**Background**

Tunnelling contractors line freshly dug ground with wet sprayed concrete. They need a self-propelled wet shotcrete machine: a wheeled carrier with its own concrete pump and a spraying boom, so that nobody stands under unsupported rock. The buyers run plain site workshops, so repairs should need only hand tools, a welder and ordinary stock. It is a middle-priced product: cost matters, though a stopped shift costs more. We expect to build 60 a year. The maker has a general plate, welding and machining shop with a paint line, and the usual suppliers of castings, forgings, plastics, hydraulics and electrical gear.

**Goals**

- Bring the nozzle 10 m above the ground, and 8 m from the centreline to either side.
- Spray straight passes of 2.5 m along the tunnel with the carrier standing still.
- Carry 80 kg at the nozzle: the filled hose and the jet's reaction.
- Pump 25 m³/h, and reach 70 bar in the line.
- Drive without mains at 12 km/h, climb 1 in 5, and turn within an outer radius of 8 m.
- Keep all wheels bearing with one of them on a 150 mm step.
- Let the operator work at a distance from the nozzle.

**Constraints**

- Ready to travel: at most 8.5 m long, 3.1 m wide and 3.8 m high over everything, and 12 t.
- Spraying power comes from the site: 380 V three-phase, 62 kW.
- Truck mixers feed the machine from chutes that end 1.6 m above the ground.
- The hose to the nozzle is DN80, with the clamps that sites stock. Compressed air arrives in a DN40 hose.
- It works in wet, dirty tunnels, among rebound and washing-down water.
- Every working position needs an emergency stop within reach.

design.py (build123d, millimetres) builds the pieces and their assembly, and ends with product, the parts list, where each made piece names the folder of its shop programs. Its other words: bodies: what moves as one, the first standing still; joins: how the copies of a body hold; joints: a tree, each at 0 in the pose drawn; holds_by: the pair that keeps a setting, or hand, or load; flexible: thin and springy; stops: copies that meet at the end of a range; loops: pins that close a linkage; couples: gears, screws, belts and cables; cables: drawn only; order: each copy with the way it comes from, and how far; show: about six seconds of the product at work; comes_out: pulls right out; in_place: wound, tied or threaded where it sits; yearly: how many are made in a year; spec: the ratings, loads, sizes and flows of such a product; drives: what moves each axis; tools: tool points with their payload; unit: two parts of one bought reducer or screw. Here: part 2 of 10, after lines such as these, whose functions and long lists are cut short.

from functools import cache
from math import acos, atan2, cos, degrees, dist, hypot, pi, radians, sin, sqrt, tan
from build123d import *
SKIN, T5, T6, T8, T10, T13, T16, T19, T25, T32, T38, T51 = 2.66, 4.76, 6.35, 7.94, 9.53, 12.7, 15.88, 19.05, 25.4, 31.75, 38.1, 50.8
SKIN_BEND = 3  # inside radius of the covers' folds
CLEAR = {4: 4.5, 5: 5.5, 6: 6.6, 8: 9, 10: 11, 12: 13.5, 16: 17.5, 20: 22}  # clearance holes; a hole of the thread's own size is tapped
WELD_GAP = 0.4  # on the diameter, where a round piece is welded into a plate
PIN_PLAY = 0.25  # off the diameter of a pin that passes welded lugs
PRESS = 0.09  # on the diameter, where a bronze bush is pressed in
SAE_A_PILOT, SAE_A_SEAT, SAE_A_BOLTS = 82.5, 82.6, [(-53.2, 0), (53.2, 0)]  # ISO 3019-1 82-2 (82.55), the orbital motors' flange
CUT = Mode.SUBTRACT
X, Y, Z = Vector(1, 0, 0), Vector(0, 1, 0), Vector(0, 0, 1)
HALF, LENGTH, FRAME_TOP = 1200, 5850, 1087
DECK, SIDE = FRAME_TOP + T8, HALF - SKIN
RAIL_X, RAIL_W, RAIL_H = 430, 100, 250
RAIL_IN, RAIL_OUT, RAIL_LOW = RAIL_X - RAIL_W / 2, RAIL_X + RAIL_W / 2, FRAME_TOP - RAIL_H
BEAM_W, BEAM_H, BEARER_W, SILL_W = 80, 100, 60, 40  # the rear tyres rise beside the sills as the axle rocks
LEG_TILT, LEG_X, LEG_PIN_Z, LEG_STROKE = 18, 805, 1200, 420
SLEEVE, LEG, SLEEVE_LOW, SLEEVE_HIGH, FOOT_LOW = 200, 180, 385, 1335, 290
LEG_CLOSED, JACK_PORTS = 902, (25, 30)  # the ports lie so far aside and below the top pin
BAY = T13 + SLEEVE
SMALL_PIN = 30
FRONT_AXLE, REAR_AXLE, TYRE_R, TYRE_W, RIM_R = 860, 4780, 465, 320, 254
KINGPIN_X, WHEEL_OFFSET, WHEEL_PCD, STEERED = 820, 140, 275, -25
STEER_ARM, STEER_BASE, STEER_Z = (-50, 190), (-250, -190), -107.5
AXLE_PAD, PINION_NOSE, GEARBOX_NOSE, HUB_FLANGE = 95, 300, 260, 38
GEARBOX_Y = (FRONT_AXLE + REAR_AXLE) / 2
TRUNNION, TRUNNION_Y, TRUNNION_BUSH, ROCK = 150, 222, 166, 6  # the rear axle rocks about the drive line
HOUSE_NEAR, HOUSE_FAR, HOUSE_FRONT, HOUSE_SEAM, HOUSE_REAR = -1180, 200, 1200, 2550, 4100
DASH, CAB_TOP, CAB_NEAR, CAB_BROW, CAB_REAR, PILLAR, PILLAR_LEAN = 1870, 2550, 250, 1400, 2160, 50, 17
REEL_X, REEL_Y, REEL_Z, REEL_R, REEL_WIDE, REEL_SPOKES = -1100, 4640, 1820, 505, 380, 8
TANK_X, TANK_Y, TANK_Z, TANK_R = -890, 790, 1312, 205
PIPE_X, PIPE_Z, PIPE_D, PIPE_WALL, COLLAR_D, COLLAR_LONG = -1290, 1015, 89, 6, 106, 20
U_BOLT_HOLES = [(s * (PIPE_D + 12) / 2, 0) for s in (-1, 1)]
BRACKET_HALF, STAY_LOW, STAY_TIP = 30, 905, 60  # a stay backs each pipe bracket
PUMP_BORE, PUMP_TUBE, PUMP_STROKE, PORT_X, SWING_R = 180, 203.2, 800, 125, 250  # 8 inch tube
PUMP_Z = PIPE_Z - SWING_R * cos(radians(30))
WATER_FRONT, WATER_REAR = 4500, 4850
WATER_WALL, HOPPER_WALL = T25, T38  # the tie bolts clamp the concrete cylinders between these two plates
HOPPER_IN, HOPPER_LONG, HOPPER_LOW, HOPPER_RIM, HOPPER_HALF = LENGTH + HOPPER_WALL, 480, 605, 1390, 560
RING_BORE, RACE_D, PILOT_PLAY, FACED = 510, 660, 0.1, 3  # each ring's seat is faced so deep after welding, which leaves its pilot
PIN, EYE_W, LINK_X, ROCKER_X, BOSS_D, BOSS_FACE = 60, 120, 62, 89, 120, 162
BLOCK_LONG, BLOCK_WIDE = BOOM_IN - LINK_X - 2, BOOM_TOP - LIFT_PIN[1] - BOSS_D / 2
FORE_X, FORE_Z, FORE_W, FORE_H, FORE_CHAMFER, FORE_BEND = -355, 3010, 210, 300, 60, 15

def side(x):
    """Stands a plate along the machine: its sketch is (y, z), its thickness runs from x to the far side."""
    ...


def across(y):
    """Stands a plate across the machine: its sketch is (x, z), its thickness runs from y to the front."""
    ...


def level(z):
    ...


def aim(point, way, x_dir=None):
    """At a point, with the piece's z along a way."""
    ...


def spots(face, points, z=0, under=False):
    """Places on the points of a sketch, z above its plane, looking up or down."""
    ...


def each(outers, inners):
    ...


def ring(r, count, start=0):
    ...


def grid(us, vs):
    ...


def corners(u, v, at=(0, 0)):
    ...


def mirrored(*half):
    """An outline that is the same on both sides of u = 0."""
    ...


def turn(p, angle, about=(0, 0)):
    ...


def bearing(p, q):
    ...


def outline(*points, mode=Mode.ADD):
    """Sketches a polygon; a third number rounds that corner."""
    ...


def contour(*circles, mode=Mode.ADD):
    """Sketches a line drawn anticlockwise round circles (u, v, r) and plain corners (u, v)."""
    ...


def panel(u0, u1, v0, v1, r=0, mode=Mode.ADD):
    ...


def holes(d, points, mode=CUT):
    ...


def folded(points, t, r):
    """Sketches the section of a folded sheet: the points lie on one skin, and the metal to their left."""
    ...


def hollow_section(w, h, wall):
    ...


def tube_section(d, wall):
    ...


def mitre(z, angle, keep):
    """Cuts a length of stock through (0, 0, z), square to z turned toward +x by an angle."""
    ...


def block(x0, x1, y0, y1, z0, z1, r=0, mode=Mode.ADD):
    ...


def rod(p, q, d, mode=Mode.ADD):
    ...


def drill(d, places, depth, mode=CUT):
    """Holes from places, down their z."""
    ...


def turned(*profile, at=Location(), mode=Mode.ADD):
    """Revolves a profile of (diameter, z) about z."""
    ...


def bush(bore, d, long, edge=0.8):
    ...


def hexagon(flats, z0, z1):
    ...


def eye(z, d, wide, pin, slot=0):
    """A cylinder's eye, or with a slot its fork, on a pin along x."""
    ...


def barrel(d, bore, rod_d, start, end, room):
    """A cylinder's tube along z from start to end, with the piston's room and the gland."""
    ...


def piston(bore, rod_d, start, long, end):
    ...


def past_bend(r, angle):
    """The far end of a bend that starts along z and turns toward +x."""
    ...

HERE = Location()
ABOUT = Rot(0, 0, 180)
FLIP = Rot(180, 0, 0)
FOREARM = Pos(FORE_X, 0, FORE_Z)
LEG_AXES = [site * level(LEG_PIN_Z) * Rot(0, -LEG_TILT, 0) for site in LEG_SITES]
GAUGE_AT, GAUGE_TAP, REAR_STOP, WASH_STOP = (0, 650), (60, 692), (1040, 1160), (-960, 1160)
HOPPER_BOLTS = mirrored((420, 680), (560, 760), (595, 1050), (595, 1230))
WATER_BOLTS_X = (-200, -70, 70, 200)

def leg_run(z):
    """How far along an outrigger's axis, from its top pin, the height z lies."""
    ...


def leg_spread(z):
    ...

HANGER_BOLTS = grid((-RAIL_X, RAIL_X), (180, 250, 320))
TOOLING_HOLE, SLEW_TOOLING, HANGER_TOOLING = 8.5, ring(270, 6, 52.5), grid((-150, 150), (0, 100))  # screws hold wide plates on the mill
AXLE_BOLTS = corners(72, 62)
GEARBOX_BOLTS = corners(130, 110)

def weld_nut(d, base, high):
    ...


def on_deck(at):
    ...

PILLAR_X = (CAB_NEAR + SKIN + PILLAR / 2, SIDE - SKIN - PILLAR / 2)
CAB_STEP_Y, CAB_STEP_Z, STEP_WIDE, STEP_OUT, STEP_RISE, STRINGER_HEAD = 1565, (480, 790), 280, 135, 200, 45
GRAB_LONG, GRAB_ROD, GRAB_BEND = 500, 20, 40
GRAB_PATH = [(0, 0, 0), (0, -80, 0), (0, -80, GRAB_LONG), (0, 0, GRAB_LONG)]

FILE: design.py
@cache
def make_cab_roof():
    with BuildPart() as part:
        with BuildSketch():
            folded([(CAB_REAR, CAB_TOP - 230), (CAB_REAR, CAB_TOP), (CAB_BROW, CAB_TOP)], SKIN, SKIN_BEND)
        extrude(amount=SIDE - CAB_NEAR - 2 * SKIN)
    return part.part


@cache
def make_roof_cheek():
    with BuildPart() as part:
        with BuildSketch():
            outline((CAB_BROW, CAB_TOP), (CAB_REAR, CAB_TOP, 6), (CAB_REAR, CAB_TOP - 230), (CAB_REAR - 100, CAB_TOP - 230, 10), (CAB_REAR - 215, CAB_TOP - 85, 30), (CAB_BROW, CAB_TOP - 85))
        extrude(amount=SKIN)
    return part.part


@cache
def make_cab_back():
    # Between the seat and the engine; hoses pass under it
    with BuildPart() as part:
        with BuildSketch():
            panel(*PILLAR_X, DECK + 130, DASH, 5)
        extrude(amount=SKIN)
    return part.part


@cache
def make_grab_handle():
    # On the far side
    with BuildPart() as part:
        with BuildLine() as path:
            FilletPolyline(*GRAB_PATH, radius=GRAB_BEND)
        with BuildSketch(Plane.XZ):
            Circle(GRAB_ROD / 2)
        sweep(path=path.line)
    return part.part


@cache
def make_cab_step():
    # A stirrup, welded between the stringers on the far side
    with BuildPart() as part:
        with BuildSketch(Plane.YZ):
            folded([(-STEP_WIDE / 2, STEP_RISE), (-STEP_WIDE / 2, 0), (STEP_WIDE / 2, 0), (STEP_WIDE / 2, STEP_RISE)], T6, FORE_BEND)
        extrude(amount=STEP_OUT)
        drill(25, spots(HERE, grid((40, STEP_OUT - 40), (-90, -30, 30, 90)), T6), T6)
    return part.part


@cache
def make_step_stringer():
    # Hooks over the sill and carries both steps
    with BuildPart() as part:
        with BuildSketch():
            low, top, back = CAB_STEP_Z[0] + 30, DECK + STRINGER_HEAD, SIDE - SILL_W
            outline((HALF, low), (HALF + 80, low, 10), (HALF + 80, top, 45), (back, top, 30), (back, DECK), (HALF, DECK))
        extrude(amount=T8)
    return part.part


# ---- Beds, stands and brackets on the frame

MOTOR_X, MOTOR_Y, MOTOR_FEET = -600, 2960, corners(203, 174.5)  # IEC 250M feet, 406 x 349
ENGINE_X, ENGINE_Y, ENGINE_FEET = 820, 2965, corners(280, 400)
OIL_TANK, OIL_W, OIL_L, OIL_H, TANK_PORT = on_deck((390, 4440)), 640, 500, 740, (210, 105)
SUCTION_AT, SUCTION_D, GEAR_SUCTION_AT, PORT_D = (205, 290), 76, (330, 130), 42  # up, and forward from the rear wall
CASE_DRAIN_AT, STANDBY_AT = (525, 430), (-40, 105)  # in the near wall as above, and along and up the far wall
PORT_PITCH, PORT_LONG, COCK_LONG = 2.309, 28, 90  # ISO 228 G1 1/4
SUCTION_PAD, SUCTION_FLANGE, SUCTION_BOLTS = 32, 25, corners(30.95, 53.2)  # ISO 6162-1, SAE 3 inch
SUCTION_BODY, SUCTION_BEND, SUCTION_TAIL = 78, 80, 75
SUCTION_PORT, GEAR_PORT, CASE_PORT = (OIL_TANK * aim((-OIL_W / 2, OIL_L / 2 - ahead, up), -X, -Y) for up, ahead in (SUCTION_AT, GEAR_SUCTION_AT, CASE_DRAIN_AT))
CHARGE_PORT, BLOCK_PORT = (OIL_TANK * aim((TANK_PORT[0], s * (OIL_L / 2 + T5), TANK_PORT[1]), s * Y, -s * X) for s in (-1, 1))
STANDBY_PORT = OIL_TANK * aim((OIL_W / 2, *STANDBY_AT), X, Y)
TANK_PORTS, SUCTION_VALVE = [GEAR_PORT, CASE_PORT, CHARGE_PORT, BLOCK_PORT, STANDBY_PORT], SUCTION_PORT * level(SUCTION_PAD)
SUCTION_ELBOW = level(SUCTION_BODY) * past_bend(SUCTION_BEND, 90)
TANK_DRAIN_AT = (-150, 40)  # along and up the far wall
TANK_DRAIN, BAFFLE_X, MANHOLE_AT, MANHOLE_SCREWS = OIL_TANK * side(OIL_W / 2) * Pos(*TANK_DRAIN_AT), -243, (-160, -120), ring(98, 6)
COOLER_AT, COOLER_FEET, FILTER_AT, FILTER_SCREWS = (150, -60), corners(140, 95), (-180, 100), ring(72, 4, 45)
POST_BED, KNEE_Y = DECK + T16, (REEL_Y - 60, REEL_Y + 60 - T10)
REST_Y, REST_POST, REST_LONG, REST_RISE, REST_BEND, REST_PAD_Y, REST_PAD_UP = 4530, 90, 180, 96, 12, 68, 12
REST_RIBS = [facing * across(-REST_POST / 2) for facing in (HERE, ABOUT)]
REST_BOLTS = grid((0,), (-30, -80))  # below the post's end
REST = FOREARM * Pos(0, REST_Y, 0)
REEL_POST, REEL_BOLTS = Pos(-560, REEL_Y, POST_BED), corners(85, 85)
GUIDE_Y, GUIDE_X, GUIDE_TOP = 5240, (-1120, -700), 1612
SWING_BASE, LEVER_Y = (520, 1170), LENGTH - T13 - BLOCK_WIDE
TANK_SEAT, TANK_GROOVE, DOSE_TANK, DOSE_TANK_HALF = 255, 5, (835, 530), (295, 290)
STEP_X, STEP_Z, STEP_LONG = 1110, 775, 400
HOODS = [Pos(x, 0, 1078) for x in (-1085, 1085)]
AIR_Y, AIR_Z, AIR_X = -75, 745, (-345, 410)
MIRROR_FEET, MIRROR_SCREWS = [aim((x, HOUSE_FRONT, z), -Y) for x, z in ((-1125, 1765), (1140, 1710))], corners(38, 34)
MIRROR_SOCKETS = [Pos(foot.position) * Pos(0, -T5 - 18, -40) for foot in MIRROR_FEET]


@cache
def make_motor_bed():
    with BuildPart() as part:
        with BuildSketch():
            RectangleRounded(100, 480, 10)
            holes(20, [(0, v) for _, v in MOTOR_FEET[:2]])
        extrude(amount=T32)
    return part.part


@cache
def make_engine_bed():
    with BuildPart() as part:
        with BuildSketch():
            RectangleRounded(80, 920, 10)
            holes(16, [(0, v) for _, v in ENGINE_FEET[:2]])
        extrude(amount=T25)
    return part.part


@cache
def make_oil_tank_shell():
    with BuildPart() as part:
        with BuildSketch():
            folded([(-OIL_W / 2, OIL_H), (-OIL_W / 2, 0), (OIL_W / 2 - T5, 0)], T5, 6)
        extrude(amount=OIL_L)
        for at, d in ((SUCTION_AT, SUCTION_D), (GEAR_SUCTION_AT, PORT_D), (CASE_DRAIN_AT, PORT_D)):
            drill(d + WELD_GAP, [aim((-OIL_W / 2, *at), -X)], T5)
    return part.part


@cache
def make_suction_port():
    # A pad for the suction valve's flange; the piston pump draws here at 1.15 m/s
    with BuildPart() as part:
        bore = SUCTION_D - 6
        turned((bore, -T5), (SUCTION_D, -T5), (SUCTION_D, 0), (165, 0), (165, SUCTION_PAD - 1), (163, SUCTION_PAD), (bore, SUCTION_PAD))
        drill(16, spots(HERE, SUCTION_BOLTS, SUCTION_PAD), 27)
    return part.part


@cache
def make_suction_valve():
    # Drawn open, without its flap
    with BuildPart() as part:
        bore, end = SUCTION_D - 6, SUCTION_TAIL
        with BuildSketch(Plane.XY.offset(SUCTION_BODY)):
            tube_section(SUCTION_D, 3)
        revolve(axis=Axis((SUCTION_BEND, 0, SUCTION_BODY), (0, 1, 0)), revolution_arc=90)
        turned((bore, 0), (SUCTION_D, 0), (SUCTION_D, end - 12), (SUCTION_D + 4, end - 9), (SUCTION_D - 2, end), (bore, end), at=SUCTION_ELBOW)  # beaded hose tail
        block(-50, 50, -68, 68, 0, SUCTION_FLANGE)
        rod((0, 0, 0), (0, 0, SUCTION_BODY), 84)
        rod((0, 0, 58), (-75, 0, 58), 24)
        block(-81, -75, -12, 12, 46, 190)  # lever
        rod((0, 0, 0), (0, 0, SUCTION_BODY), bore, CUT)
        drill(CLEAR[16], spots(HERE, SUCTION_BOLTS, SUCTION_FLANGE), SUCTION_FLANGE)
    return part.part


@cache
def make_tank_baffle():
    # Returning oil goes round it and sheds its air before it is drawn again
    with BuildPart() as part:
        with BuildSketch():
            outline(*mirrored((OIL_L / 2 - 70, T5), (OIL_L / 2, 75), (OIL_L / 2, 560)))
        extrude(amount=T5)
    return part.part


@cache
def make_oil_tank_side():
    with BuildPart() as part:
        with BuildSketch():
            panel(-OIL_L / 2, OIL_L / 2, 0, OIL_H)
            holes(PORT_D + WELD_GAP, [TANK_DRAIN_AT, STANDBY_AT])
        extrude(amount=T5)
    return part.part


@cache
def make_oil_tank_end():
    with BuildPart() as part:
        with BuildSketch():
            panel(-OIL_W / 2 - 6, OIL_W / 2 + 6, 0, OIL_H)
            holes(PORT_D + WELD_GAP, [TANK_PORT])  # the travel pump draws in front, and the valve block's drain returns behind
        extrude(amount=T5)
    return part.part


@cache
def make_weld_socket():
    # Each line and each drain has a socket and a valve of its own
    with BuildPart() as part:
        turned((PORT_D, 0), (56, 0), (56, PORT_LONG), (PORT_D, PORT_LONG))
    return part.part


@cache
def make_ball_valve():
    # Its ball is left out; a hose's nut screws on its cone
    with BuildPart() as part:
        turned((0, -20), (PORT_D, -20), (PORT_D, 14), (60, 18), (60, 62), (45, 68), (45, COCK_LONG), (0, COCK_LONG))
        hexagon(50, 0, 14)
        rod((0, 0, 40), (0, 44, 40), 14)
        block(-9, 9, 44, 48, 30, 135)  # lever
        rod((0, 0, -20), (0, 0, COCK_LONG), 32, CUT)
    return part.part


@cache
def make_oil_tank_lid():
    with BuildPart() as part:
        with BuildSketch():
            RectangleRounded(OIL_W + 30, OIL_L + 30, 12)
            holes(112, [FILTER_AT])
            holes(160, [MANHOLE_AT])
            holes(8, [(x + u, y + v) for (x, y), feet in ((COOLER_AT, COOLER_FEET), (FILTER_AT, FILTER_SCREWS), (MANHOLE_AT, MANHOLE_SCREWS)) for u, v in feet])
        extrude(amount=T8)
    return part.part


def rest_section(grow=0):
    """Half the cradle's floor and its depth under the forearm's axis. It lies a pad's thickness outside the forearm's collars."""
    w, h, c = octagon(0, TRAY_LIFT + T13 + grow)
    return w - c, h


def rest_pads():
    """On the cradle's flanks, one under each side of each collar."""
    w, h, c = octagon(0, TRAY_LIFT + T13)
    return [aim((s * (w - c / 2), y, c / 2 - h), (-s, 0, 1), (s, 0, 1)) * Pos(REST_PAD_UP, 0, 0) for s in (-1, 1) for y in (-REST_PAD_Y, REST_PAD_Y)]


@cache
def make_rest_post():
    with BuildPart() as part:
        high = FORE_Z - rest_section(T8)[1] - POST_BED
        with BuildSketch():
            hollow_section(REST_POST, REST_POST, 8)
        extrude(amount=high)
        drill(10, each(each([level(high)], REST_RIBS), spots(HERE, REST_BOLTS)), 8)
    return part.part


@cache
def make_rest_cradle():
    # Stowed, both collars of the forearm lie on pads in this vee, which carries the boom and holds it sideways
    with BuildPart() as part:
        half, low = rest_section(T8)
        with BuildSketch(Plane.XZ):
            folded([(-half - REST_RISE, REST_RISE - low), (-half, -low), (half, -low), (half + REST_RISE, REST_RISE - low)], T8, REST_BEND)
        extrude(amount=REST_LONG / 2, both=True)
        drill(6, each(rest_pads(), spots(HERE, TAIL_SCREWS)), T8)
    return part.part


@cache
def make_rest_rib():
    # Two keep the vee from spreading. They straddle the post, and are bolted to it once the canopy is on
    with BuildPart() as part:
        half = rest_section(T8)[0]
        with BuildSketch():
            outline(*mirrored((30, -100, 10), (30, -42, 25), (half + 18, -42, 30), (half + 96, 76), (half + 86, 86), (half, 0, REST_BEND + T8)))
            holes(CLEAR[10], REST_BOLTS)
        extrude(amount=T10)
    return part.part


@cache
def make_reel_post():
    with BuildPart() as part:
        with BuildSketch():
            hollow_section(120, 120, 6)
        extrude(amount=REEL_Z - 110 - T16 - POST_BED)
    return part.part


@cache
def make_post_plate():
    # The reel's table, and the foot of its post and of the boom rest
    with BuildPart() as part:
        with BuildSketch():
            RectangleRounded(210, 210, 12)
            holes(12, REEL_BOLTS)
        extrude(amount=T16)
    return part.part


@cache
def make_guide_post():
    with BuildPart() as part:
        with BuildSketch():
            hollow_section(40, 100, 3)
        extrude(amount=GUIDE_TOP - DECK)
    return part.part


@cache
def make_guide_bar():
    with BuildPart() as part:
        with BuildSketch():
            tube_section(48, 3)
        extrude(amount=GUIDE_X[1] - GUIDE_X[0] - 40)
    return part.part


@cache
def make_guide_brace():
    with BuildPart() as part:
        with BuildSketch():
            outline((GUIDE_Y - 50, DECK), (GUIDE_Y - 50, DECK + 200), (GUIDE_Y - 70, DECK + 200), (GUIDE_Y - 260, DECK + 20), (GUIDE_Y - 260, DECK))
        extrude(amount=T6)
    return part.part


@cache
def make_swing_lug():
    with BuildPart() as part:
        with BuildSketch():
            contour((SWING_BASE[0] - 20, DECK), (SWING_BASE[0] + 90, DECK), (*SWING_BASE, SWING_EYE))
            panel(RAIL_IN + 20, SWING_BASE[0], DECK, DECK + 34)  # its toe stands over the rail
            holes(SWING_BUSH, [SWING_BASE])
        extrude(amount=T51)
    return part.part


@cache
def make_tank_cradle():
    with BuildPart() as part:
        with BuildSketch():
            outline(*mirrored((190, DECK), (240, TANK_Z - 85, 5), (170, TANK_Z - 85)))
            holes(2 * (TANK_R - TANK_GROOVE), [(0, TANK_Z)])
        extrude(amount=T8)
    return part.part


@cache
def make_bracket_stay():
    # Stands behind the skirt in line with a pipe bracket's flange, so that the frame carries the pipe and the sheet is not bent
    # It is welded round the sill, or beyond the sill's ends to the outrigger's sleeve, and under the deck
    with BuildPart() as part:
        with BuildSketch():
            sole, back = FRAME_TOP - BEAM_H, SILL_W - SIDE
            sleeve = [(-LEG_X - leg_spread(z) - SLEEVE / 2 / cos(radians(LEG_TILT)), z) for z in (FRAME_TOP - STAY_TIP, FRAME_TOP)]
            outline((-SIDE, sole), (-SIDE, STAY_LOW), (25 - SIDE, STAY_LOW), *sleeve, (back, FRAME_TOP), (back, sole))
        extrude(amount=T10)
    return part.part


@cache
def make_pipe_bracket():
    with BuildPart() as part:
        root = -HALF - PIPE_X
        with BuildSketch(Plane.YZ.offset(-80)):
            folded([(-BRACKET_HALF, -45), (-BRACKET_HALF, 0), (BRACKET_HALF, 0)], T6, FORE_BEND)
        extrude(amount=root + 80)
        with BuildSketch(Plane.XZ):
            outline((-80, -25), (-80, -45), (root, -45))  # the flange tapers to the tip
        extrude(amount=40, mode=CUT)
        drill(CLEAR[12], spots(HERE, U_BOLT_HOLES, T6), T6)
    return part.part


@cache
def make_rear_step():
    with BuildPart() as part:
        with BuildSketch():
            folded([(0, 130), (0, 0), (STEP_LONG, 0), (STEP_LONG, 130)], T5, 6)
        extrude(amount=270, both=True)
    return part.part


@cache
def make_step_cheek():
    # Behind the step's lip
    with BuildPart() as part:
        with BuildSketch():
            outline((T5, T5 + 8), (T5 + 8, T5), (STEP_LONG - 20, T5), (STEP_LONG - 20, 20), (T5, 130))
        extrude(amount=T5)
    return part.part


@cache
def make_lamp_hood():
    with BuildPart() as part:
        with BuildSketch(Plane.XZ):
            folded([(92, -155), (92, 0), (-92, 0), (-92, -155)], SKIN, SKIN_BEND)
        extrude(amount=110)
        with BuildSketch(Plane.YZ):
            outline((-111, -40), (-111, -156), (-35, -156))
        extrude(amount=100, both=True, mode=CUT)
        drill(CLEAR[8], [Pos(0, -60, 0)], SKIN)
    return part.part


@cache
def make_manifold_bracket():
    with BuildPart() as part:
        with BuildSketch():
            panel(AIR_Y - 50, 0, AIR_Z - 75, AIR_Z + 50, 3)
            holes(60 + WELD_GAP, [(AIR_Y, AIR_Z)])
        extrude(amount=T10)
    return part.part


@cache
def make_air_manifold():
    with BuildPart() as part:
        with BuildSketch():
            tube_section(60, 12)
        extrude(amount=AIR_X[1] - AIR_X[0])
        drill(8, [aim((0, -30, GAUGE_TAP[0] - AIR_X[0]), -Y)], 13)  # line to the gauge
    return part.part


@cache
def make_manifold_sleeve():
    with BuildPart() as part:
        with BuildSketch():
            tube_section(70, 4.8)
        extrude(amount=100)
    return part.part


@cache
def make_mirror_foot():
    with BuildPart() as part:
        with BuildSketch():
            outline(*mirrored((14, -28, 10), (26, -46, 8), (50, -46, 11), (50, 46, 11), (26, 46, 8), (14, 28, 10)))
            holes(CLEAR[6], MIRROR_SCREWS)
        extrude(amount=T5)
    return part.part


@cache
def make_earth_stud():
    with BuildPart() as part:
        turned((0, 0), (24, 0), (24, 3), (8, 3), (8, 25), (0, 25))
        hexagon(13, 3, 20)
    return part.part


@cache
def make_mirror_socket():
    with BuildPart() as part:
        turned((0, 0), (34, 0), (36, 1), (36, 79), (34, 80), (19.5, 80), (18.5, 79.5), (18.5, 10), (0, 10))
        drill(8, [aim((0, -18, 50), -Y)], 12)
    return part.part


# ---- Outriggers

LEG_FOOT_PIN = (LEG_CLOSED * sin(radians(LEG_TILT)), LEG_PIN_Z - LEG_CLOSED * cos(radians(LEG_TILT)))
JACKS = each(LEG_AXES, [aim((0, 0, 0), -Z, Y)])
TOP_PINS = [aim((x, y, LEG_PIN_Z), inward) for y, inward in ((0, Y), (LENGTH, -Y)) for x in (-LEG_X, LEG_X)]
FOOT_PINS = each(LEG_AXES, [aim((0, -LEG / 2, -LEG_CLOSED), Y)])


def small_pin(grip, head, play=PIN_PLAY):
    """A headed 30 pin from z = 0, with the groove for a DIN 471 30 x 1.5 ring beyond its grip."""
    d = SMALL_PIN - play
    turned((0, -6), (head - 2, -6), (head, -5), (head, 0), (d, 0), (d, grip + 0.3), (28.6, grip + 0.3), (28.6, grip + 1.9), (d, grip + 1.9), (d, grip + 5), (d - 2, grip + 6), (0, grip + 6))


def circlip(groove, thick, back, lug, gap, hole):
    """A DIN 471 ring as it grips its groove; it thins toward its lugs."""
    inner, middle = groove / 2 - 0.02, gap / 2 + hole
    with BuildSketch() as flat:
        holes(groove + 1.6 * back, [(0, 0.2 * back)], Mode.ADD)
        panel(-middle - hole, middle + hole, -1.6 * inner - lug, -0.6 * inner)
        Circle(inner + lug, mode=Mode.INTERSECT)
        Circle(inner, mode=CUT)
        panel(-gap / 2, gap / 2, -inner - 2 * lug, 0, mode=CUT)
        fillet(flat.vertices(), 0.15 * back)
        holes(hole, grid((-middle, middle), (-sqrt((inner + lug - hole) ** 2 - middle**2),)))
    extrude(flat.sketch, thick)


@cache
def make_outrigger_foot():
    with BuildPart() as part:
        with BuildSketch():
            RectangleRounded(300, 220, 15)
        extrude(amount=T16)
    return part.part


@cache
def make_foot_lug():
    with BuildPart() as part:
        with BuildSketch():
            contour((LEG_FOOT_PIN[0] - 40, FOOT_LOW + T16), (LEG_FOOT_PIN[0] + 50, FOOT_LOW + T16), (*LEG_FOOT_PIN, 32))
            holes(SMALL_PIN, [LEG_FOOT_PIN])
        extrude(amount=T13)
    return part.part


@cache
def make_outrigger_leg():
    with BuildPart() as part:
        with BuildSketch(Plane.XY.offset(-130)):
            hollow_section(LEG, LEG, 8)
        extrude(amount=-900)
        mitre(leg_run(FOOT_LOW + T16), LEG_TILT, Keep.TOP)
        rod((0, -LEG, -LEG_CLOSED), (0, LEG, -LEG_CLOSED), SMALL_PIN, CUT)
    return part.part


@cache
def make_jack_barrel():
    with BuildPart() as part:
        barrel(95, 80, 50, 45, 800, (230, 230 + 60 + LEG_STROKE))
        rod((0, 0, 20), (0, 0, 46), 50)
        eye(0, 60, SLEEVE - 19.4, SMALL_PIN)
        block(-42, 42, -88, -40, 10, 120)  # lock valve
    return part.part


@cache
def make_jack_rod():
    with BuildPart() as part:
        piston(80, 50, 230, 60, LEG_CLOSED - 17)
        eye(LEG_CLOSED, 56, 79.6, SMALL_PIN)
    return part.part


@cache
def make_foot_pin():
    with BuildPart() as part:
        small_pin(LEG, 40)
    return part.part


@cache
def make_circlip_30():
    with BuildPart() as part:
        circlip(28.6, 1.5, 3.5, 5, 4.2, 2)
    return part.part


@cache
def make_jack_pin():
    with BuildPart() as part:
        small_pin(BAY, 56)
    return part.part


# ---- Steering drive axles, bought whole

AXLES = [Pos(0, FRONT_AXLE, TYRE_R), Pos(0, REAR_AXLE, TYRE_R) * ABOUT]
TIE_ROD = 2 * (KINGPIN_X + STEER_ARM[0])


def steering(angle):
    """For the -x knuckle at an angle: the other knuckle's angle, the tie rod's two pins and the cylinder's pin."""
    near = turn((-STEER_ARM[0], STEER_ARM[1]), angle, (-KINGPIN_X, 0))
    king, arm = (KINGPIN_X, 0), hypot(*STEER_ARM)
    apart = dist(near, king)
    swung = bearing(king, near) - degrees(acos((apart**2 + arm**2 - TIE_ROD**2) / (2 * apart * arm)))
    return swung - bearing((0, 0), STEER_ARM), near, turn((arm, 0), swung, king), turn((-STEER_ARM[0], -STEER_ARM[1]), angle, (-KINGPIN_X, 0))


def flat_strut(axle, p, q):
    return axle * aim((*p, STEER_Z), (q[0] - p[0], q[1] - p[1], 0), Z)


STEERING = [(axle, angle, *steering(angle)) for axle, angle in zip(AXLES, (STEERED, 0))]
KNUCKLES = [axle * Pos(x, 0, 0) * Rot(0, 0, a) for axle, angle, other, *_ in STEERING for x, a in ((-KINGPIN_X, 180 + angle), (KINGPIN_X, other))]
WHEELS = each(KNUCKLES, [aim((WHEEL_OFFSET, 0, 0), X)])
STEER_BARRELS = [flat_strut(axle, STEER_BASE, pin) for axle, *_, pin in STEERING]
STEER_LENGTHS, STEER_CLOSED, STEER_STROKE = [dist(STEER_BASE, pin) for *_, pin in STEERING], 410, 220
ARM_PINS = spots(HERE, grid(STEER_ARM[:1], (-STEER_ARM[1], STEER_ARM[1])), STEER_Z - 13, True)
BASE_PINS = each(AXLES, [Pos(*STEER_BASE, STEER_Z - 13) * FLIP])
AXLE_TAPS = [Pos(x + u, v, AXLE_PAD) for x in (-RAIL_X, RAIL_X) for u, v in AXLE_BOLTS]
WHEEL_STUDS, FLANGE_BOLTS = ring(WHEEL_PCD / 2, 8), ring(56, 4, 45)
PROP_LONG = GEARBOX_Y - GEARBOX_NOSE - FRONT_AXLE - PINION_NOSE
PROPS = each(AXLES, [aim((0, PINION_NOSE, 0), Y)])
GEARBOX = Pos(0, GEARBOX_Y, TYRE_R)
GEARBOX_TAPS = spots(HERE, GEARBOX_BOLTS, RAIL_LOW - T16 - TYRE_R)
TREAD_PITCHES, TREAD_DEEP = 24, 20
HANGER_NIPPLE = aim((0, -130, T51 / 2), -Y)
AXLE = "steering drive axle 7 t with bevel gearbox, planetary hub reducers and wet brakes, 16:1"
STEERER = "hydraulic cylinder 60/24 x 220, eyes for 30 mm pins, 160 bar"
GEARBOX_UNIT = "two-range gearbox with 80 cm3 hydraulic travel motor and parking brake"
WHEEL = "wheel 320/65-20, industrial block tread on an 8-hole steel rim"


@cache
def make_axle_housing():
    with BuildPart() as part:
        rod((-700, 0, 0), (700, 0, 0), 130)
        Sphere(160, rotation=(0, 90, 0))
        for s in (-1, 1):
            shoulder, end = TRUNNION_Y - 1.5, TRUNNION_Y + T51
            turned((0, 0), (126, 0), (126, shoulder - 10), (170, shoulder - 10), (170, shoulder), (TRUNNION - 0.2, shoulder), (TRUNNION - 0.2, end - 1), (TRUNNION - 2.2, end), (0, end), at=aim((0, 0, 0), s * Y))
            block(s * RAIL_X - 100, s * RAIL_X + 100, -95, 95, 20, AXLE_PAD)
            block(s * 700 - 22, s * 700 + 22, -45, 45, -140, 140)
            for z in (-140, 95):
                block(s * 770 - 50, s * 770 + 50, -45, 45, z, z + 45)
                rod((s * KINGPIN_X, 0, z), (s * KINGPIN_X, 0, z + 45), 90)
            rod((s * KINGPIN_X, 0, -140), (s * KINGPIN_X, 0, 140), 50, CUT)
        block(STEER_BASE[0] - 30, STEER_BASE[0] + 30, STEER_BASE[1] - 30, 0, -68, -35)
        rod((*STEER_BASE, STEER_Z - 13), (*STEER_BASE, -60), 29.9)
        rod((*STEER_BASE, STEER_Z + 12.6), (*STEER_BASE, -60), 44)
        drill(12, [Pos(*STEER_BASE, STEER_Z - 13) * FLIP], 32)
        rod((-740, 0, 0), (740, 0, 0), 40.1, CUT)
        rod((-62.1, 0, 0), (-39.9, 0, 0), 244, CUT)
        rod((0, 58, 0), (0, PINION_NOSE, 0), 50.1, CUT)
        rod((0, 57.9, 0), (0, 120.1, 0), 82, CUT)
        drill(20, AXLE_TAPS, 36)
    return part.part


@cache
def make_axle_pinion():
    with BuildPart() as part:
        turned((0, 58 - PINION_NOSE), (78, 58 - PINION_NOSE), (78, 120 - PINION_NOSE), (50, 120 - PINION_NOSE), (50, -16), (140, -16), (140, 0), (0, 0))
        drill(10, spots(HERE, FLANGE_BOLTS), 16)
    return part.part


@cache
def make_axle_shaft():
    with BuildPart() as part:
        rod((-KINGPIN_X, 0, 0), (KINGPIN_X, 0, 0), 40)
        rod((-62, 0, 0), (-40, 0, 0), 240)  # crown wheel
        with Locations((-KINGPIN_X, 0, 0), (KINGPIN_X, 0, 0)):
            Sphere(24, rotation=(0, 90, 0))
    return part.part


@cache
def make_steering_knuckle():
    with BuildPart() as part:
        block(-45, 62, -68, 68, -94.9, 94.9)
        rod((60, 0, 0), (110, 0, 0), 200)
        rod((0, 0, -140), (0, 0, 140), 49.9)
        with BuildSketch(Plane.XY.offset(-94.9)):
            contour((STEER_ARM[0], -STEER_ARM[1], 28), (0, 0, 40), (*STEER_ARM, 28), (-30, 0))
        extrude(amount=25)
        drill(29.9, ARM_PINS, 30, Mode.ADD)
        drill(12, ARM_PINS, 32)
        block(-50, 25, -60, 60, -30, 30, mode=CUT)
        rod((0, 0, 0), (110, 0, 0), 50.1, CUT)
        rod((69.9, 0, 0), (90.1, 0, 0), 100.1, CUT)
    return part.part


@cache
def make_wheel_hub():
    with BuildPart() as part:
        turned((0, -115.8), (50, -115.8), (50, -70), (100, -70), (100, -50), (50, -50), (50, -28), (230, -28), (230, -HUB_FLANGE), (330, -HUB_FLANGE), (330, 0), (220, 0), (220, 105), (190, 120), (0, 120))
        drill(20, spots(HERE, WHEEL_STUDS), HUB_FLANGE)
    return part.part


@cache
def make_tie_rod():
    with BuildPart() as part:
        rod((0, 0, 18), (0, 0, TIE_ROD - 18), 24)
        rod((0, 0, 80), (0, 0, TIE_ROD - 80), 40)
        for z in (0, TIE_ROD):
            eye(z, 52, 25, 30)
    return part.part


@cache
def make_steering_barrel():
    with BuildPart() as part:
        barrel(70, 60, 24, 34, 345, (50, 50 + 40 + STEER_STROKE))
        rod((0, 0, 18), (0, 0, 36), 24)
        eye(0, 52, 25, 30)
    return part.part


@cache
def make_steering_rod():
    with BuildPart() as part:
        piston(60, 24, 50, 40, STEER_CLOSED - 18)
        eye(STEER_CLOSED, 52, 25, 30)
    return part.part


@cache
def make_pin_washer():
    with BuildPart() as part:
        with BuildSketch():
            tube_section(48, (48 - CLEAR[12]) / 2)
        extrude(amount=T6)
    return part.part


@cache
def make_rim():
    with BuildPart() as part:
        d, w = 2 * RIM_R, TYRE_W / 2 - 15
        turned((221, 0), (d - 14, 0), (d - 14, -w), (d + 44, -w), (d + 44, 10 - w), (d, 10 - w), (d, w - 10), (d + 44, w - 10), (d + 44, w), (d - 14, w), (d - 14, 12), (221, 12))
        drill(CLEAR[20], spots(HERE, WHEEL_STUDS, 12), 12)
    return part.part


@cache
def make_tyre():
    with BuildPart() as part:
        w, base = TYRE_W / 2, TYRE_R - TREAD_DEEP
        half = [(2 * RIM_R, w - 25), (2 * RIM_R + 46, w - 25), (2 * RIM_R + 70, w - 10), (700, w), (820, w - 2), (2 * base - 20, w - 8), (2 * base, w - 45)]
        turned(*half, *((d, -z) for d, z in reversed(half)))
        # A chevron block on the crown and, half a pitch on, a lug on each shoulder
        chevron = [(-48, -66), (-20, 0), (-48, 66), (22, 72), (50, 0), (22, -72)]
        lugs = [[(-46, s * 88), (-46, s * (w - 7)), (44, s * (w - 7)), (44, s * 96), (-5, s * 80)] for s in (-1, 1)]
        blocks = []
        for shape, phase, root, top in ((chevron, 0, 12, 0), (lugs[0], 0.5, 45, 4), (lugs[1], 0.5, 45, 4)):
            prism = Solid.extrude(Face(Wire.make_polygon([(base - root, u, v) for u, v in shape])), (root + TREAD_DEEP, 0, 0))
            prism &= Solid.make_cylinder(TYRE_R - top, TYRE_W, Plane((0, 0, -w), x_dir=-X, z_dir=Z))
            blocks += [Rot(0, 0, 360 * (k + phase) / TREAD_PITCHES) * prism for k in range(TREAD_PITCHES)]
        add(blocks)
    return part.part


@cache
def make_axle_hanger():
    # The rails stand on its horns, and the pump passes between them
    with BuildPart() as part:
        with BuildSketch():
            top = RAIL_LOW - TYRE_R
            outline(*mirrored((90, -130, 60), (RAIL_X + 40, 110, 40), (RAIL_X + 40, top), (RAIL_X - 45, top), (RAIL_X - 85, 150, 30)))
            holes(TRUNNION_BUSH, [(0, 0)])
            holes(CLEAR[20], HANGER_BOLTS)
            holes(TOOLING_HOLE, HANGER_TOOLING)
        extrude(amount=T51)
        drill(8, [HANGER_NIPPLE], 48)
    return part.part


@cache
def make_trunnion_bush():
    # Its inner end stands proud and takes the axle's thrust
    with BuildPart() as part:
        bush(TRUNNION + 0.1, TRUNNION_BUSH + PRESS, T51)
        drill(7, [aim((0, -TRUNNION_BUSH / 2 - 0.1, T51 / 2 + 1), -Y)], 9)
    return part.part


@cache
def make_travel_gearbox():
    with BuildPart() as part:
        block(-165, 165, -170, 170, -130, GEARBOX_TAPS[0].position.Z, 15)
        rod((0, -215, 0), (0, 215, 0), 130)
        turned((0, 160), (200, 160), (200, 200), (150, 210), (150, 400), (110, 420), (0, 420), at=aim((0, 0, 220), -Y))  # travel motor
        rod((0, -215, 0), (0, 215, 0), 50.1, CUT)
        rod((0, -20.1, 0), (0, 20.1, 0), 200, CUT)
        drill(16, GEARBOX_TAPS, 34)
    return part.part


@cache
def make_gearbox_output():
    with BuildPart() as part:
        rod((0, -GEARBOX_NOSE, 0), (0, GEARBOX_NOSE, 0), 50)
        rod((0, -20, 0), (0, 20, 0), 198)
        for s in (-1, 1):
            rod((0, s * (GEARBOX_NOSE - 16), 0), (0, s * GEARBOX_NOSE, 0), 140)
            drill(10, spots(aim((0, s * GEARBOX_NOSE, 0), s * Y), FLANGE_BOLTS), 16)
    return part.part


@cache
def make_propeller_shaft():
    with BuildPart() as part:
        turned((0, 0), (140, 0), (140, 10), (66, 10), (66, 70), (96, 85), (96, 135), (70, 150), (70, PROP_LONG - 150), (96, PROP_LONG - 135), (96, PROP_LONG - 85), (66, PROP_LONG - 70), (66, PROP_LONG - 10), (140, PROP_LONG - 10), (140, PROP_LONG), (0, PROP_LONG))
        drill(CLEAR[10], spots(HERE, FLANGE_BOLTS, 10) + spots(HERE, FLANGE_BOLTS, PROP_LONG), 10)
    return part.part


# ---- Concrete pump

PORTS = [(-PORT_X, PUMP_Z), (PORT_X, PUMP_Z)]
WEAR_BOLTS = [turn((128, 0), a, port) for port, angles in zip(PORTS, ((110, 180, 265), (70, 0, -85))) for a in angles]
TIE_BOLTS = corners(235, 100, (0, PUMP_Z))
RAM_BOLTS = [p for port in PORTS for p in corners(65, 65, port)]
TROUGH = [(-HOPPER_HALF, HOPPER_RIM), (-HOPPER_HALF, 1000), (-270, HOPPER_LOW), (270, HOPPER_LOW), (HOPPER_HALF, 1000), (HOPPER_HALF, HOPPER_RIM)]
HOPPER_BACK = HOPPER_IN + HOPPER_LONG
GRATE_BOLTS_X = (-450, 450)
AGITATOR = Pos(0, HOPPER_IN + 250, 1150)
AGITATOR_ENDS = [AGITATOR * aim((s * HOPPER_HALF, 0, 0), s * X, s * Y) for s in (-1, 1)]
AGITATOR_SHAFT, AGITATOR_SEAT, AGITATOR_NECK, AGITATOR_FLANGE, AGITATOR_BOSS, AGITATOR_EAR = 39.9, 55, 72, 136, 26, 14
AGITATOR_SOCKET = (40, 60)  # each end of the tube is reamed so wide and so deep
AGITATOR_FACES, AGITATOR_GREASE = each(AGITATOR_ENDS, [level(AGITATOR_BOSS)]), aim((0, AGITATOR_FLANGE / 2, 11), Y)
GATE, GATE_HOLE, GATE_HALF, GATE_GUIDE, GATE_SEAL, GATE_ANGLE = Pos(0, HOPPER_IN + 250, HOPPER_LOW), 150, 115, 240, 4.5, (30, 20, 4)
GRATE_LIFT, SWITCH_SOLE, GRATE_SWITCH, SWITCH_SCREWS = 25, 4, aim((-300, LENGTH, HOPPER_RIM - 26), -Y, Z), grid((-22.5, 7.5), (0,))
OUTLET_FACE = HOPPER_BACK + T32 + T25
OUTLET = aim((0, OUTLET_FACE, PIPE_Z), Y)
SERVICE_BOLTS = [turn((170, 0), a, (0, PIPE_Z)) for a in (-30, 30, 90, 150)] + [turn((170, 0), a, PORTS[0]) for a in (150, 210, 270, 330)]
OUTLET_BOLTS = ring(130, 6)
OUTLET_PILOT, PILOT_BORE, PILOT_LONG = 228, 208, 5
PILOT_GROOVE = OUTLET_PILOT + PILOT_PLAY, 12, PILOT_LONG + 0.5, 1  # outside diameter, width, depth, lead-in
OUTLET_TOOLING = [turn((170, 0), a, (-PORT_X / 2, (PIPE_Z + PUMP_Z) / 2)) for a in (-30, 150)]  # screws hold the plate on the mill
WATER_TOOLING = grid((-200, 200), (PUMP_Z + 140,))  # likewise, above the water
S_TUBE_D, S_TUBE_WALL, S_JOURNAL, S_SHAFT, S_LEVER = 170, 10, 169.4, 80, 170
WEAR_PLATE, RUBBER_SPRING, THRUST_FLANGE, TAKE_UP, SHAFT_GREASE, SHAFT_BUSH = 25, 20, 4, 6, 28, 80
PORT_SEAT, PORT_FLANGE, PORT_FLOOR, PORT_SOCKET = 214, 229, 12, 14
PORT_RINGS = [aim((x, LENGTH, z), Y) for x, z in PORTS]
# ISO 3601 O-rings in the port ring's faces and the water box's wall: bore, cord, and the groove's width and depth
O_RING = O_RING_BORE, O_RING_CORD, GROOVE_WIDE, GROOVE_DEEP = 190, 4, 5.4, 3
S_THREAD, S_PITCH, NUT_D, NUT_LONG, NUT_PAST, LOCK_HOLES = 64, 2, 130, 30, 2, ring(52, 12)
LOCK_BOLTS = LOCK_HOLES[3::6]
SPLINE_TEETH, SPLINE_MODULE, SPLINE_PLAY, SPLINE_BORE = 37, 2, 0.06, 70.4
SPLINE_FROM, SPLINE_TO = NUT_PAST + NUT_LONG + TAKE_UP, NUT_PAST + NUT_LONG + T51 + THRUST_FLANGE
S_NECKS = [(61, SPLINE_FROM - 6, SPLINE_FROM, 2.5), (67, SPLINE_TO - 1, SPLINE_TO + 17, 2.5)]  # run-outs of thread and spline: diameter, from, to, radius
LEVER_EAR, LEVER_SLIT, PINCH_AT = (105, 40), 3, 82
PINCH_BOLT = aim((PINCH_AT, LEVER_EAR[1], T51 / 2), Y)
SWING_EYE, SWING_BUSH, SWING_BUSH_LONG, SWING_FORK, SWING_PLAY, SWING_Y = 36, 38, 50, 92, 0.1, LEVER_Y - T51 / 2
RING_D, RING_LAND, CUP_D, CUP_DEEP, S_HUB, JOURNAL_LONG, TIE_LONG = 230, 220, 248, 40, 120, 90, 1410
# The S-tube's frame: z runs back along its shaft from the wear plate's face, and x points to the mouth
S_TUBE = aim((0, HOPPER_IN + WEAR_PLATE, PIPE_Z), Y, (-PORT_X, 0, PUMP_Z - PIPE_Z))
S_MOUTH, S_ARM, S_KNEE = S_TUBE * Pos(SWING_R, 0, 0), 64, 130
S_END = OUTLET_FACE - HOPPER_IN - WEAR_PLATE + JOURNAL_LONG - 10
LEVER_AT = LEVER_Y - HOPPER_IN - WEAR_PLATE - T51
SHAFT_AT = LEVER_AT - NUT_LONG - NUT_PAST
SHAFT_BOSS = aim((0, LEVER_Y + THRUST_FLANGE, PIPE_Z), Y)
LEVER_PIN = (S_LEVER / 2, PIPE_Z + S_LEVER * cos(radians(30)))
SWING_CYLINDER = aim((SWING_BASE[0], SWING_Y, SWING_BASE[1]), (LEVER_PIN[0] - SWING_BASE[0], 0, LEVER_PIN[1] - SWING_BASE[1]), Y)
# The cylinder's own ends stop the mouth over each port
SWING_CLOSED, SWING_STROKE = 434.5, 171
LEVER_GUARD = (195, 140)  # half its width, and its height

SWING_PINS = [aim((x, SWING_Y - SWING_FORK / 2, z), Y) for x, z in (SWING_BASE, LEVER_PIN)]
RAMS = [aim((x, WATER_FRONT, z), Y) for x, z in PORTS]
RAM_RODS = [RAMS[0], RAMS[1] * level(PUMP_STROKE)]
# With its spacer taken out, a piston can be drawn back into the water box and changed
RAM_REACH, SPACER_LONG, SPACER_D, SPACER_BOLTS = 180, 140, 140, ring(45, 4, 45)
SPACERS = each(RAM_RODS, [level(RAM_REACH)])
SENSOR_Y = WATER_FRONT + RAM_REACH + T19 / 2
SENSORS = [aim((s * 275, SENSOR_Y, PUMP_Z), s * X) for s in (-1, 1)]
WATER_DRAIN = aim((200, WATER_FRONT + 130, PUMP_Z - 138), -Z)
RAM = "hydraulic cylinder 115/63 x 800, front flange and flanged rod, 250 bar"
SWINGER = "hydraulic cylinder 50/28 x 171, cushioned, hardened fork ends for 30 mm pins, 250 bar"
STIRRER = "orbital hydraulic motor 315 cm3, SAE A 2-bolt flange"


def service_opening(grow, mode):
    """The S-tube goes in through this."""
    contour((0, PIPE_Z, 130 + grow), (*PORTS[0], 134 + grow), mode=mode)


def water_wall(top):
    panel(-290, 290, PUMP_Z - 150, top, 10)


def water_box_rear_blank():
    with BuildPart() as part:
        with BuildSketch():
            water_wall(PUMP_Z + 160)
            holes(PUMP_BORE + 4, PORTS)
            holes(CLEAR[20], TIE_BOLTS)
            holes(TOOLING_HOLE, WATER_TOOLING)
        extrude(amount=WATER_WALL)
    return part.part


@cache
def make_water_box_rear():
    # An O-ring in each groove seals the water against the cylinder's ground end
    with BuildPart() as part:
        add(water_box_rear_blank())
        with BuildSketch():
            with Locations(*PORTS):
                tube_section(O_RING_BORE + 2 * O_RING_CORD, GROOVE_WIDE)
        extrude(amount=GROOVE_DEEP, mode=CUT)
    return part.part


@cache
def make_cylinder_socket():
    with BuildPart() as part:
        with BuildSketch():
            Circle(PUMP_TUBE / 2 + 13)
            Circle(PUMP_TUBE / 2 + 0.5, mode=CUT)
        extrude(amount=T13)
    return part.part


@cache
def make_water_box_trough():
    with BuildPart() as part:
        with BuildSketch():
            folded([(-275, PUMP_Z + 150), (-275, PUMP_Z - 138), (275, PUMP_Z - 138), (275, PUMP_Z + 150)], T5, 6)
        extrude(amount=WATER_REAR - WATER_FRONT - WATER_WALL - T32)
        drill(CLEAR[12], each([across(WATER_REAR - WATER_WALL).inverse()], SENSORS), T5)
        drill(PORT_D + WELD_GAP, [across(WATER_REAR - WATER_WALL).inverse() * WATER_DRAIN], T5)
    return part.part


@cache
def make_water_box_stay():
    # A tie bolt runs through it, and takes the rams' thrust past the trough
    with BuildPart() as part:
        with BuildSketch():
            tube_section(35, 6)
        extrude(amount=WATER_REAR - WATER_FRONT - WATER_WALL - T32)
    return part.part


@cache
def make_water_box_front():
    with BuildPart() as part:
        with BuildSketch():
            water_wall(FRAME_TOP - 15)
            holes(124, PORTS)
            holes(16, RAM_BOLTS)
            holes(CLEAR[20], TIE_BOLTS)
            holes(CLEAR[12], grid(WATER_BOLTS_X, (FRAME_TOP - BEAM_H / 2,)))
        extrude(amount=T32)
    return part.part


@cache
def make_weld_nut_m12():
    with BuildPart() as part:
        weld_nut(12, 32, 12)
    return part.part


@cache
def make_ram_barrel():
    with BuildPart() as part:
        barrel(135, 115, 63, -1010, 0, (-980, -980 + 90 + PUMP_STROKE))
        block(-88, 88, -88, 88, -25, 0)
        rod((0, 0, -25), (0, 0, 0), 63.1, CUT)
        drill(CLEAR[16], spots(HERE, corners(65, 65)), 25)
        for z in (-960, -90):
            rod((0, -62, z), (0, -85, z), 44)  # ports
    return part.part


@cache
def make_ram_rod():
    with BuildPart() as part:
        piston(115, 63, -980, 90, RAM_REACH)
        rod((0, 0, RAM_REACH - 20), (0, 0, RAM_REACH), 120)
        drill(12, spots(HERE, SPACER_BOLTS, RAM_REACH), 20)
    return part.part


@cache
def make_spacer_tube():
    with BuildPart() as part:
        with BuildSketch():
            tube_section(60, 10)
        extrude(amount=SPACER_LONG - 2 * T19)
    return part.part


@cache
def make_spacer_flange():
    # The one next to the ram trips the stroke switch
    with BuildPart() as part:
        with BuildSketch():
            Circle(SPACER_D / 2)
            holes(CLEAR[12], SPACER_BOLTS)
        extrude(amount=T19)
    return part.part


@cache
def make_piston_cup():
    # Drawn free: the cylinder squeezes both lips
    with BuildPart() as part:
        lip = PUMP_BORE + 2
        turned((0, 0), (140, 0), (140, 30), (160, 30), (lip, 45), (lip, 65), (168, 75), (168, 90), (lip, 105), (lip, 125), (150, 125), (120, 55), (0, 55))
        drill(12, spots(HERE, SPACER_BOLTS, under=True), 24)
    return part.part


@cache
def make_concrete_cylinder():
    # The bore is honed and hard chromed, and both ends are ground
    with BuildPart() as part:
        with BuildSketch():
            tube_section(PUMP_TUBE, (PUMP_TUBE - PUMP_BORE) / 2)
        extrude(amount=LENGTH - PORT_FLOOR - WATER_REAR)
    return part.part


@cache
def make_hopper_front():
    with BuildPart() as part:
        with BuildSketch():
            panel(-630, 630, HOPPER_LOW - 20, HOPPER_RIM, 10)
            holes(PORT_SEAT, PORTS)
            holes(BOSS_D + WELD_GAP, [(0, PIPE_Z)])
            holes(16, HOPPER_BOLTS)
            holes(CLEAR[12], WEAR_BOLTS)
            holes(20, TIE_BOLTS)
        extrude(amount=HOPPER_WALL)
        drill(10, [aim((x, HOPPER_RIM, HOPPER_WALL / 2), Y) for x in GRATE_BOLTS_X], 22)
        drill(6, spots(across(HOPPER_IN).inverse() * GRATE_SWITCH, SWITCH_SCREWS), 14)
    return part.part


@cache
def make_shaft_boss():
    with BuildPart() as part:
        bush(S_SHAFT + 10, BOSS_D, SHAFT_BUSH + 12)
        drill(8, [aim((-BOSS_D / 2, 0, SHAFT_GREASE), -X)], 16)  # line from the grease pump
    return part.part


@cache
def make_hopper_trough():
    with BuildPart() as part:
        with BuildSketch():
            folded(TROUGH, T10, 12)
        extrude(amount=HOPPER_LONG)
        drill(AGITATOR_NECK + WELD_GAP, each([across(HOPPER_BACK).inverse()], AGITATOR_ENDS), T10)
        drill(GATE_HOLE, [across(HOPPER_BACK).inverse() * GATE * FLIP], T10)
    return part.part


@cache
def make_agitator_boss():
    # The grease pump keeps the room behind the seal full, and purges the lip toward the concrete
    with BuildPart() as part:
        seat, pilot, face = AGITATOR_SEAT, SAE_A_SEAT, AGITATOR_BOSS
        turned((seat + 2, -T10), (AGITATOR_NECK, -T10), (AGITATOR_NECK, 0), (AGITATOR_FLANGE, 0), (AGITATOR_FLANGE, face), (pilot + 1, face), (pilot, face - 0.5), (pilot, face - 7), (seat + 2, face - 7), (seat, face - 8), (seat, 1 - T10))
        drill(12, spots(HERE, SAE_A_BOLTS, face), face)
        drill(8, [AGITATOR_GREASE], 42)
    return part.part


@cache
def make_hopper_back():
    with BuildPart() as part:
        with BuildSketch():
            outline(*mirrored((280, HOPPER_LOW - 15), (HOPPER_HALF + 15, 995), (HOPPER_HALF + 15, HOPPER_RIM)))
            service_opening(0, CUT)
            holes(16, SERVICE_BOLTS)
        extrude(amount=T32)
        drill(10, [aim((x, HOPPER_RIM, T32 / 2), Y) for x in GRATE_BOLTS_X], 22)
    return part.part


@cache
def port_ring_blank():
    with BuildPart() as part:
        spigot, socket, mouth = PORT_SEAT - 1, PUMP_TUBE + 1, -PORT_FLOOR - PORT_SOCKET
        turned((PUMP_BORE, -PORT_FLOOR), (socket, -PORT_FLOOR), (socket, mouth + 1), (socket + 2, mouth), (PORT_FLANGE, mouth), (PORT_FLANGE, 0), (spigot, 0), (spigot, HOPPER_WALL - 0.8), (spigot - 1.6, HOPPER_WALL), (PUMP_BORE, HOPPER_WALL))
    return part.part


@cache
def make_port_ring():
    # Carries the bore in wear steel from the cylinder to the wear plate; the tie bolts clamp its flange on the hopper
    with BuildPart() as part:
        add(port_ring_blank())
        for low in (-PORT_FLOOR, HOPPER_WALL - GROOVE_DEEP):
            with BuildSketch(Plane.XY.offset(low)):
                tube_section(O_RING_BORE + 2 * O_RING_CORD, GROOVE_WIDE)
            extrude(amount=GROOVE_DEEP, mode=CUT)
    return part.part


@cache
def make_port_o_ring():
    # Drawn free: its groove squeezes it by a quarter
    with BuildPart() as part:
        add(Solid.make_torus((O_RING_BORE + O_RING_CORD) / 2, O_RING_CORD / 2))
    return part.part
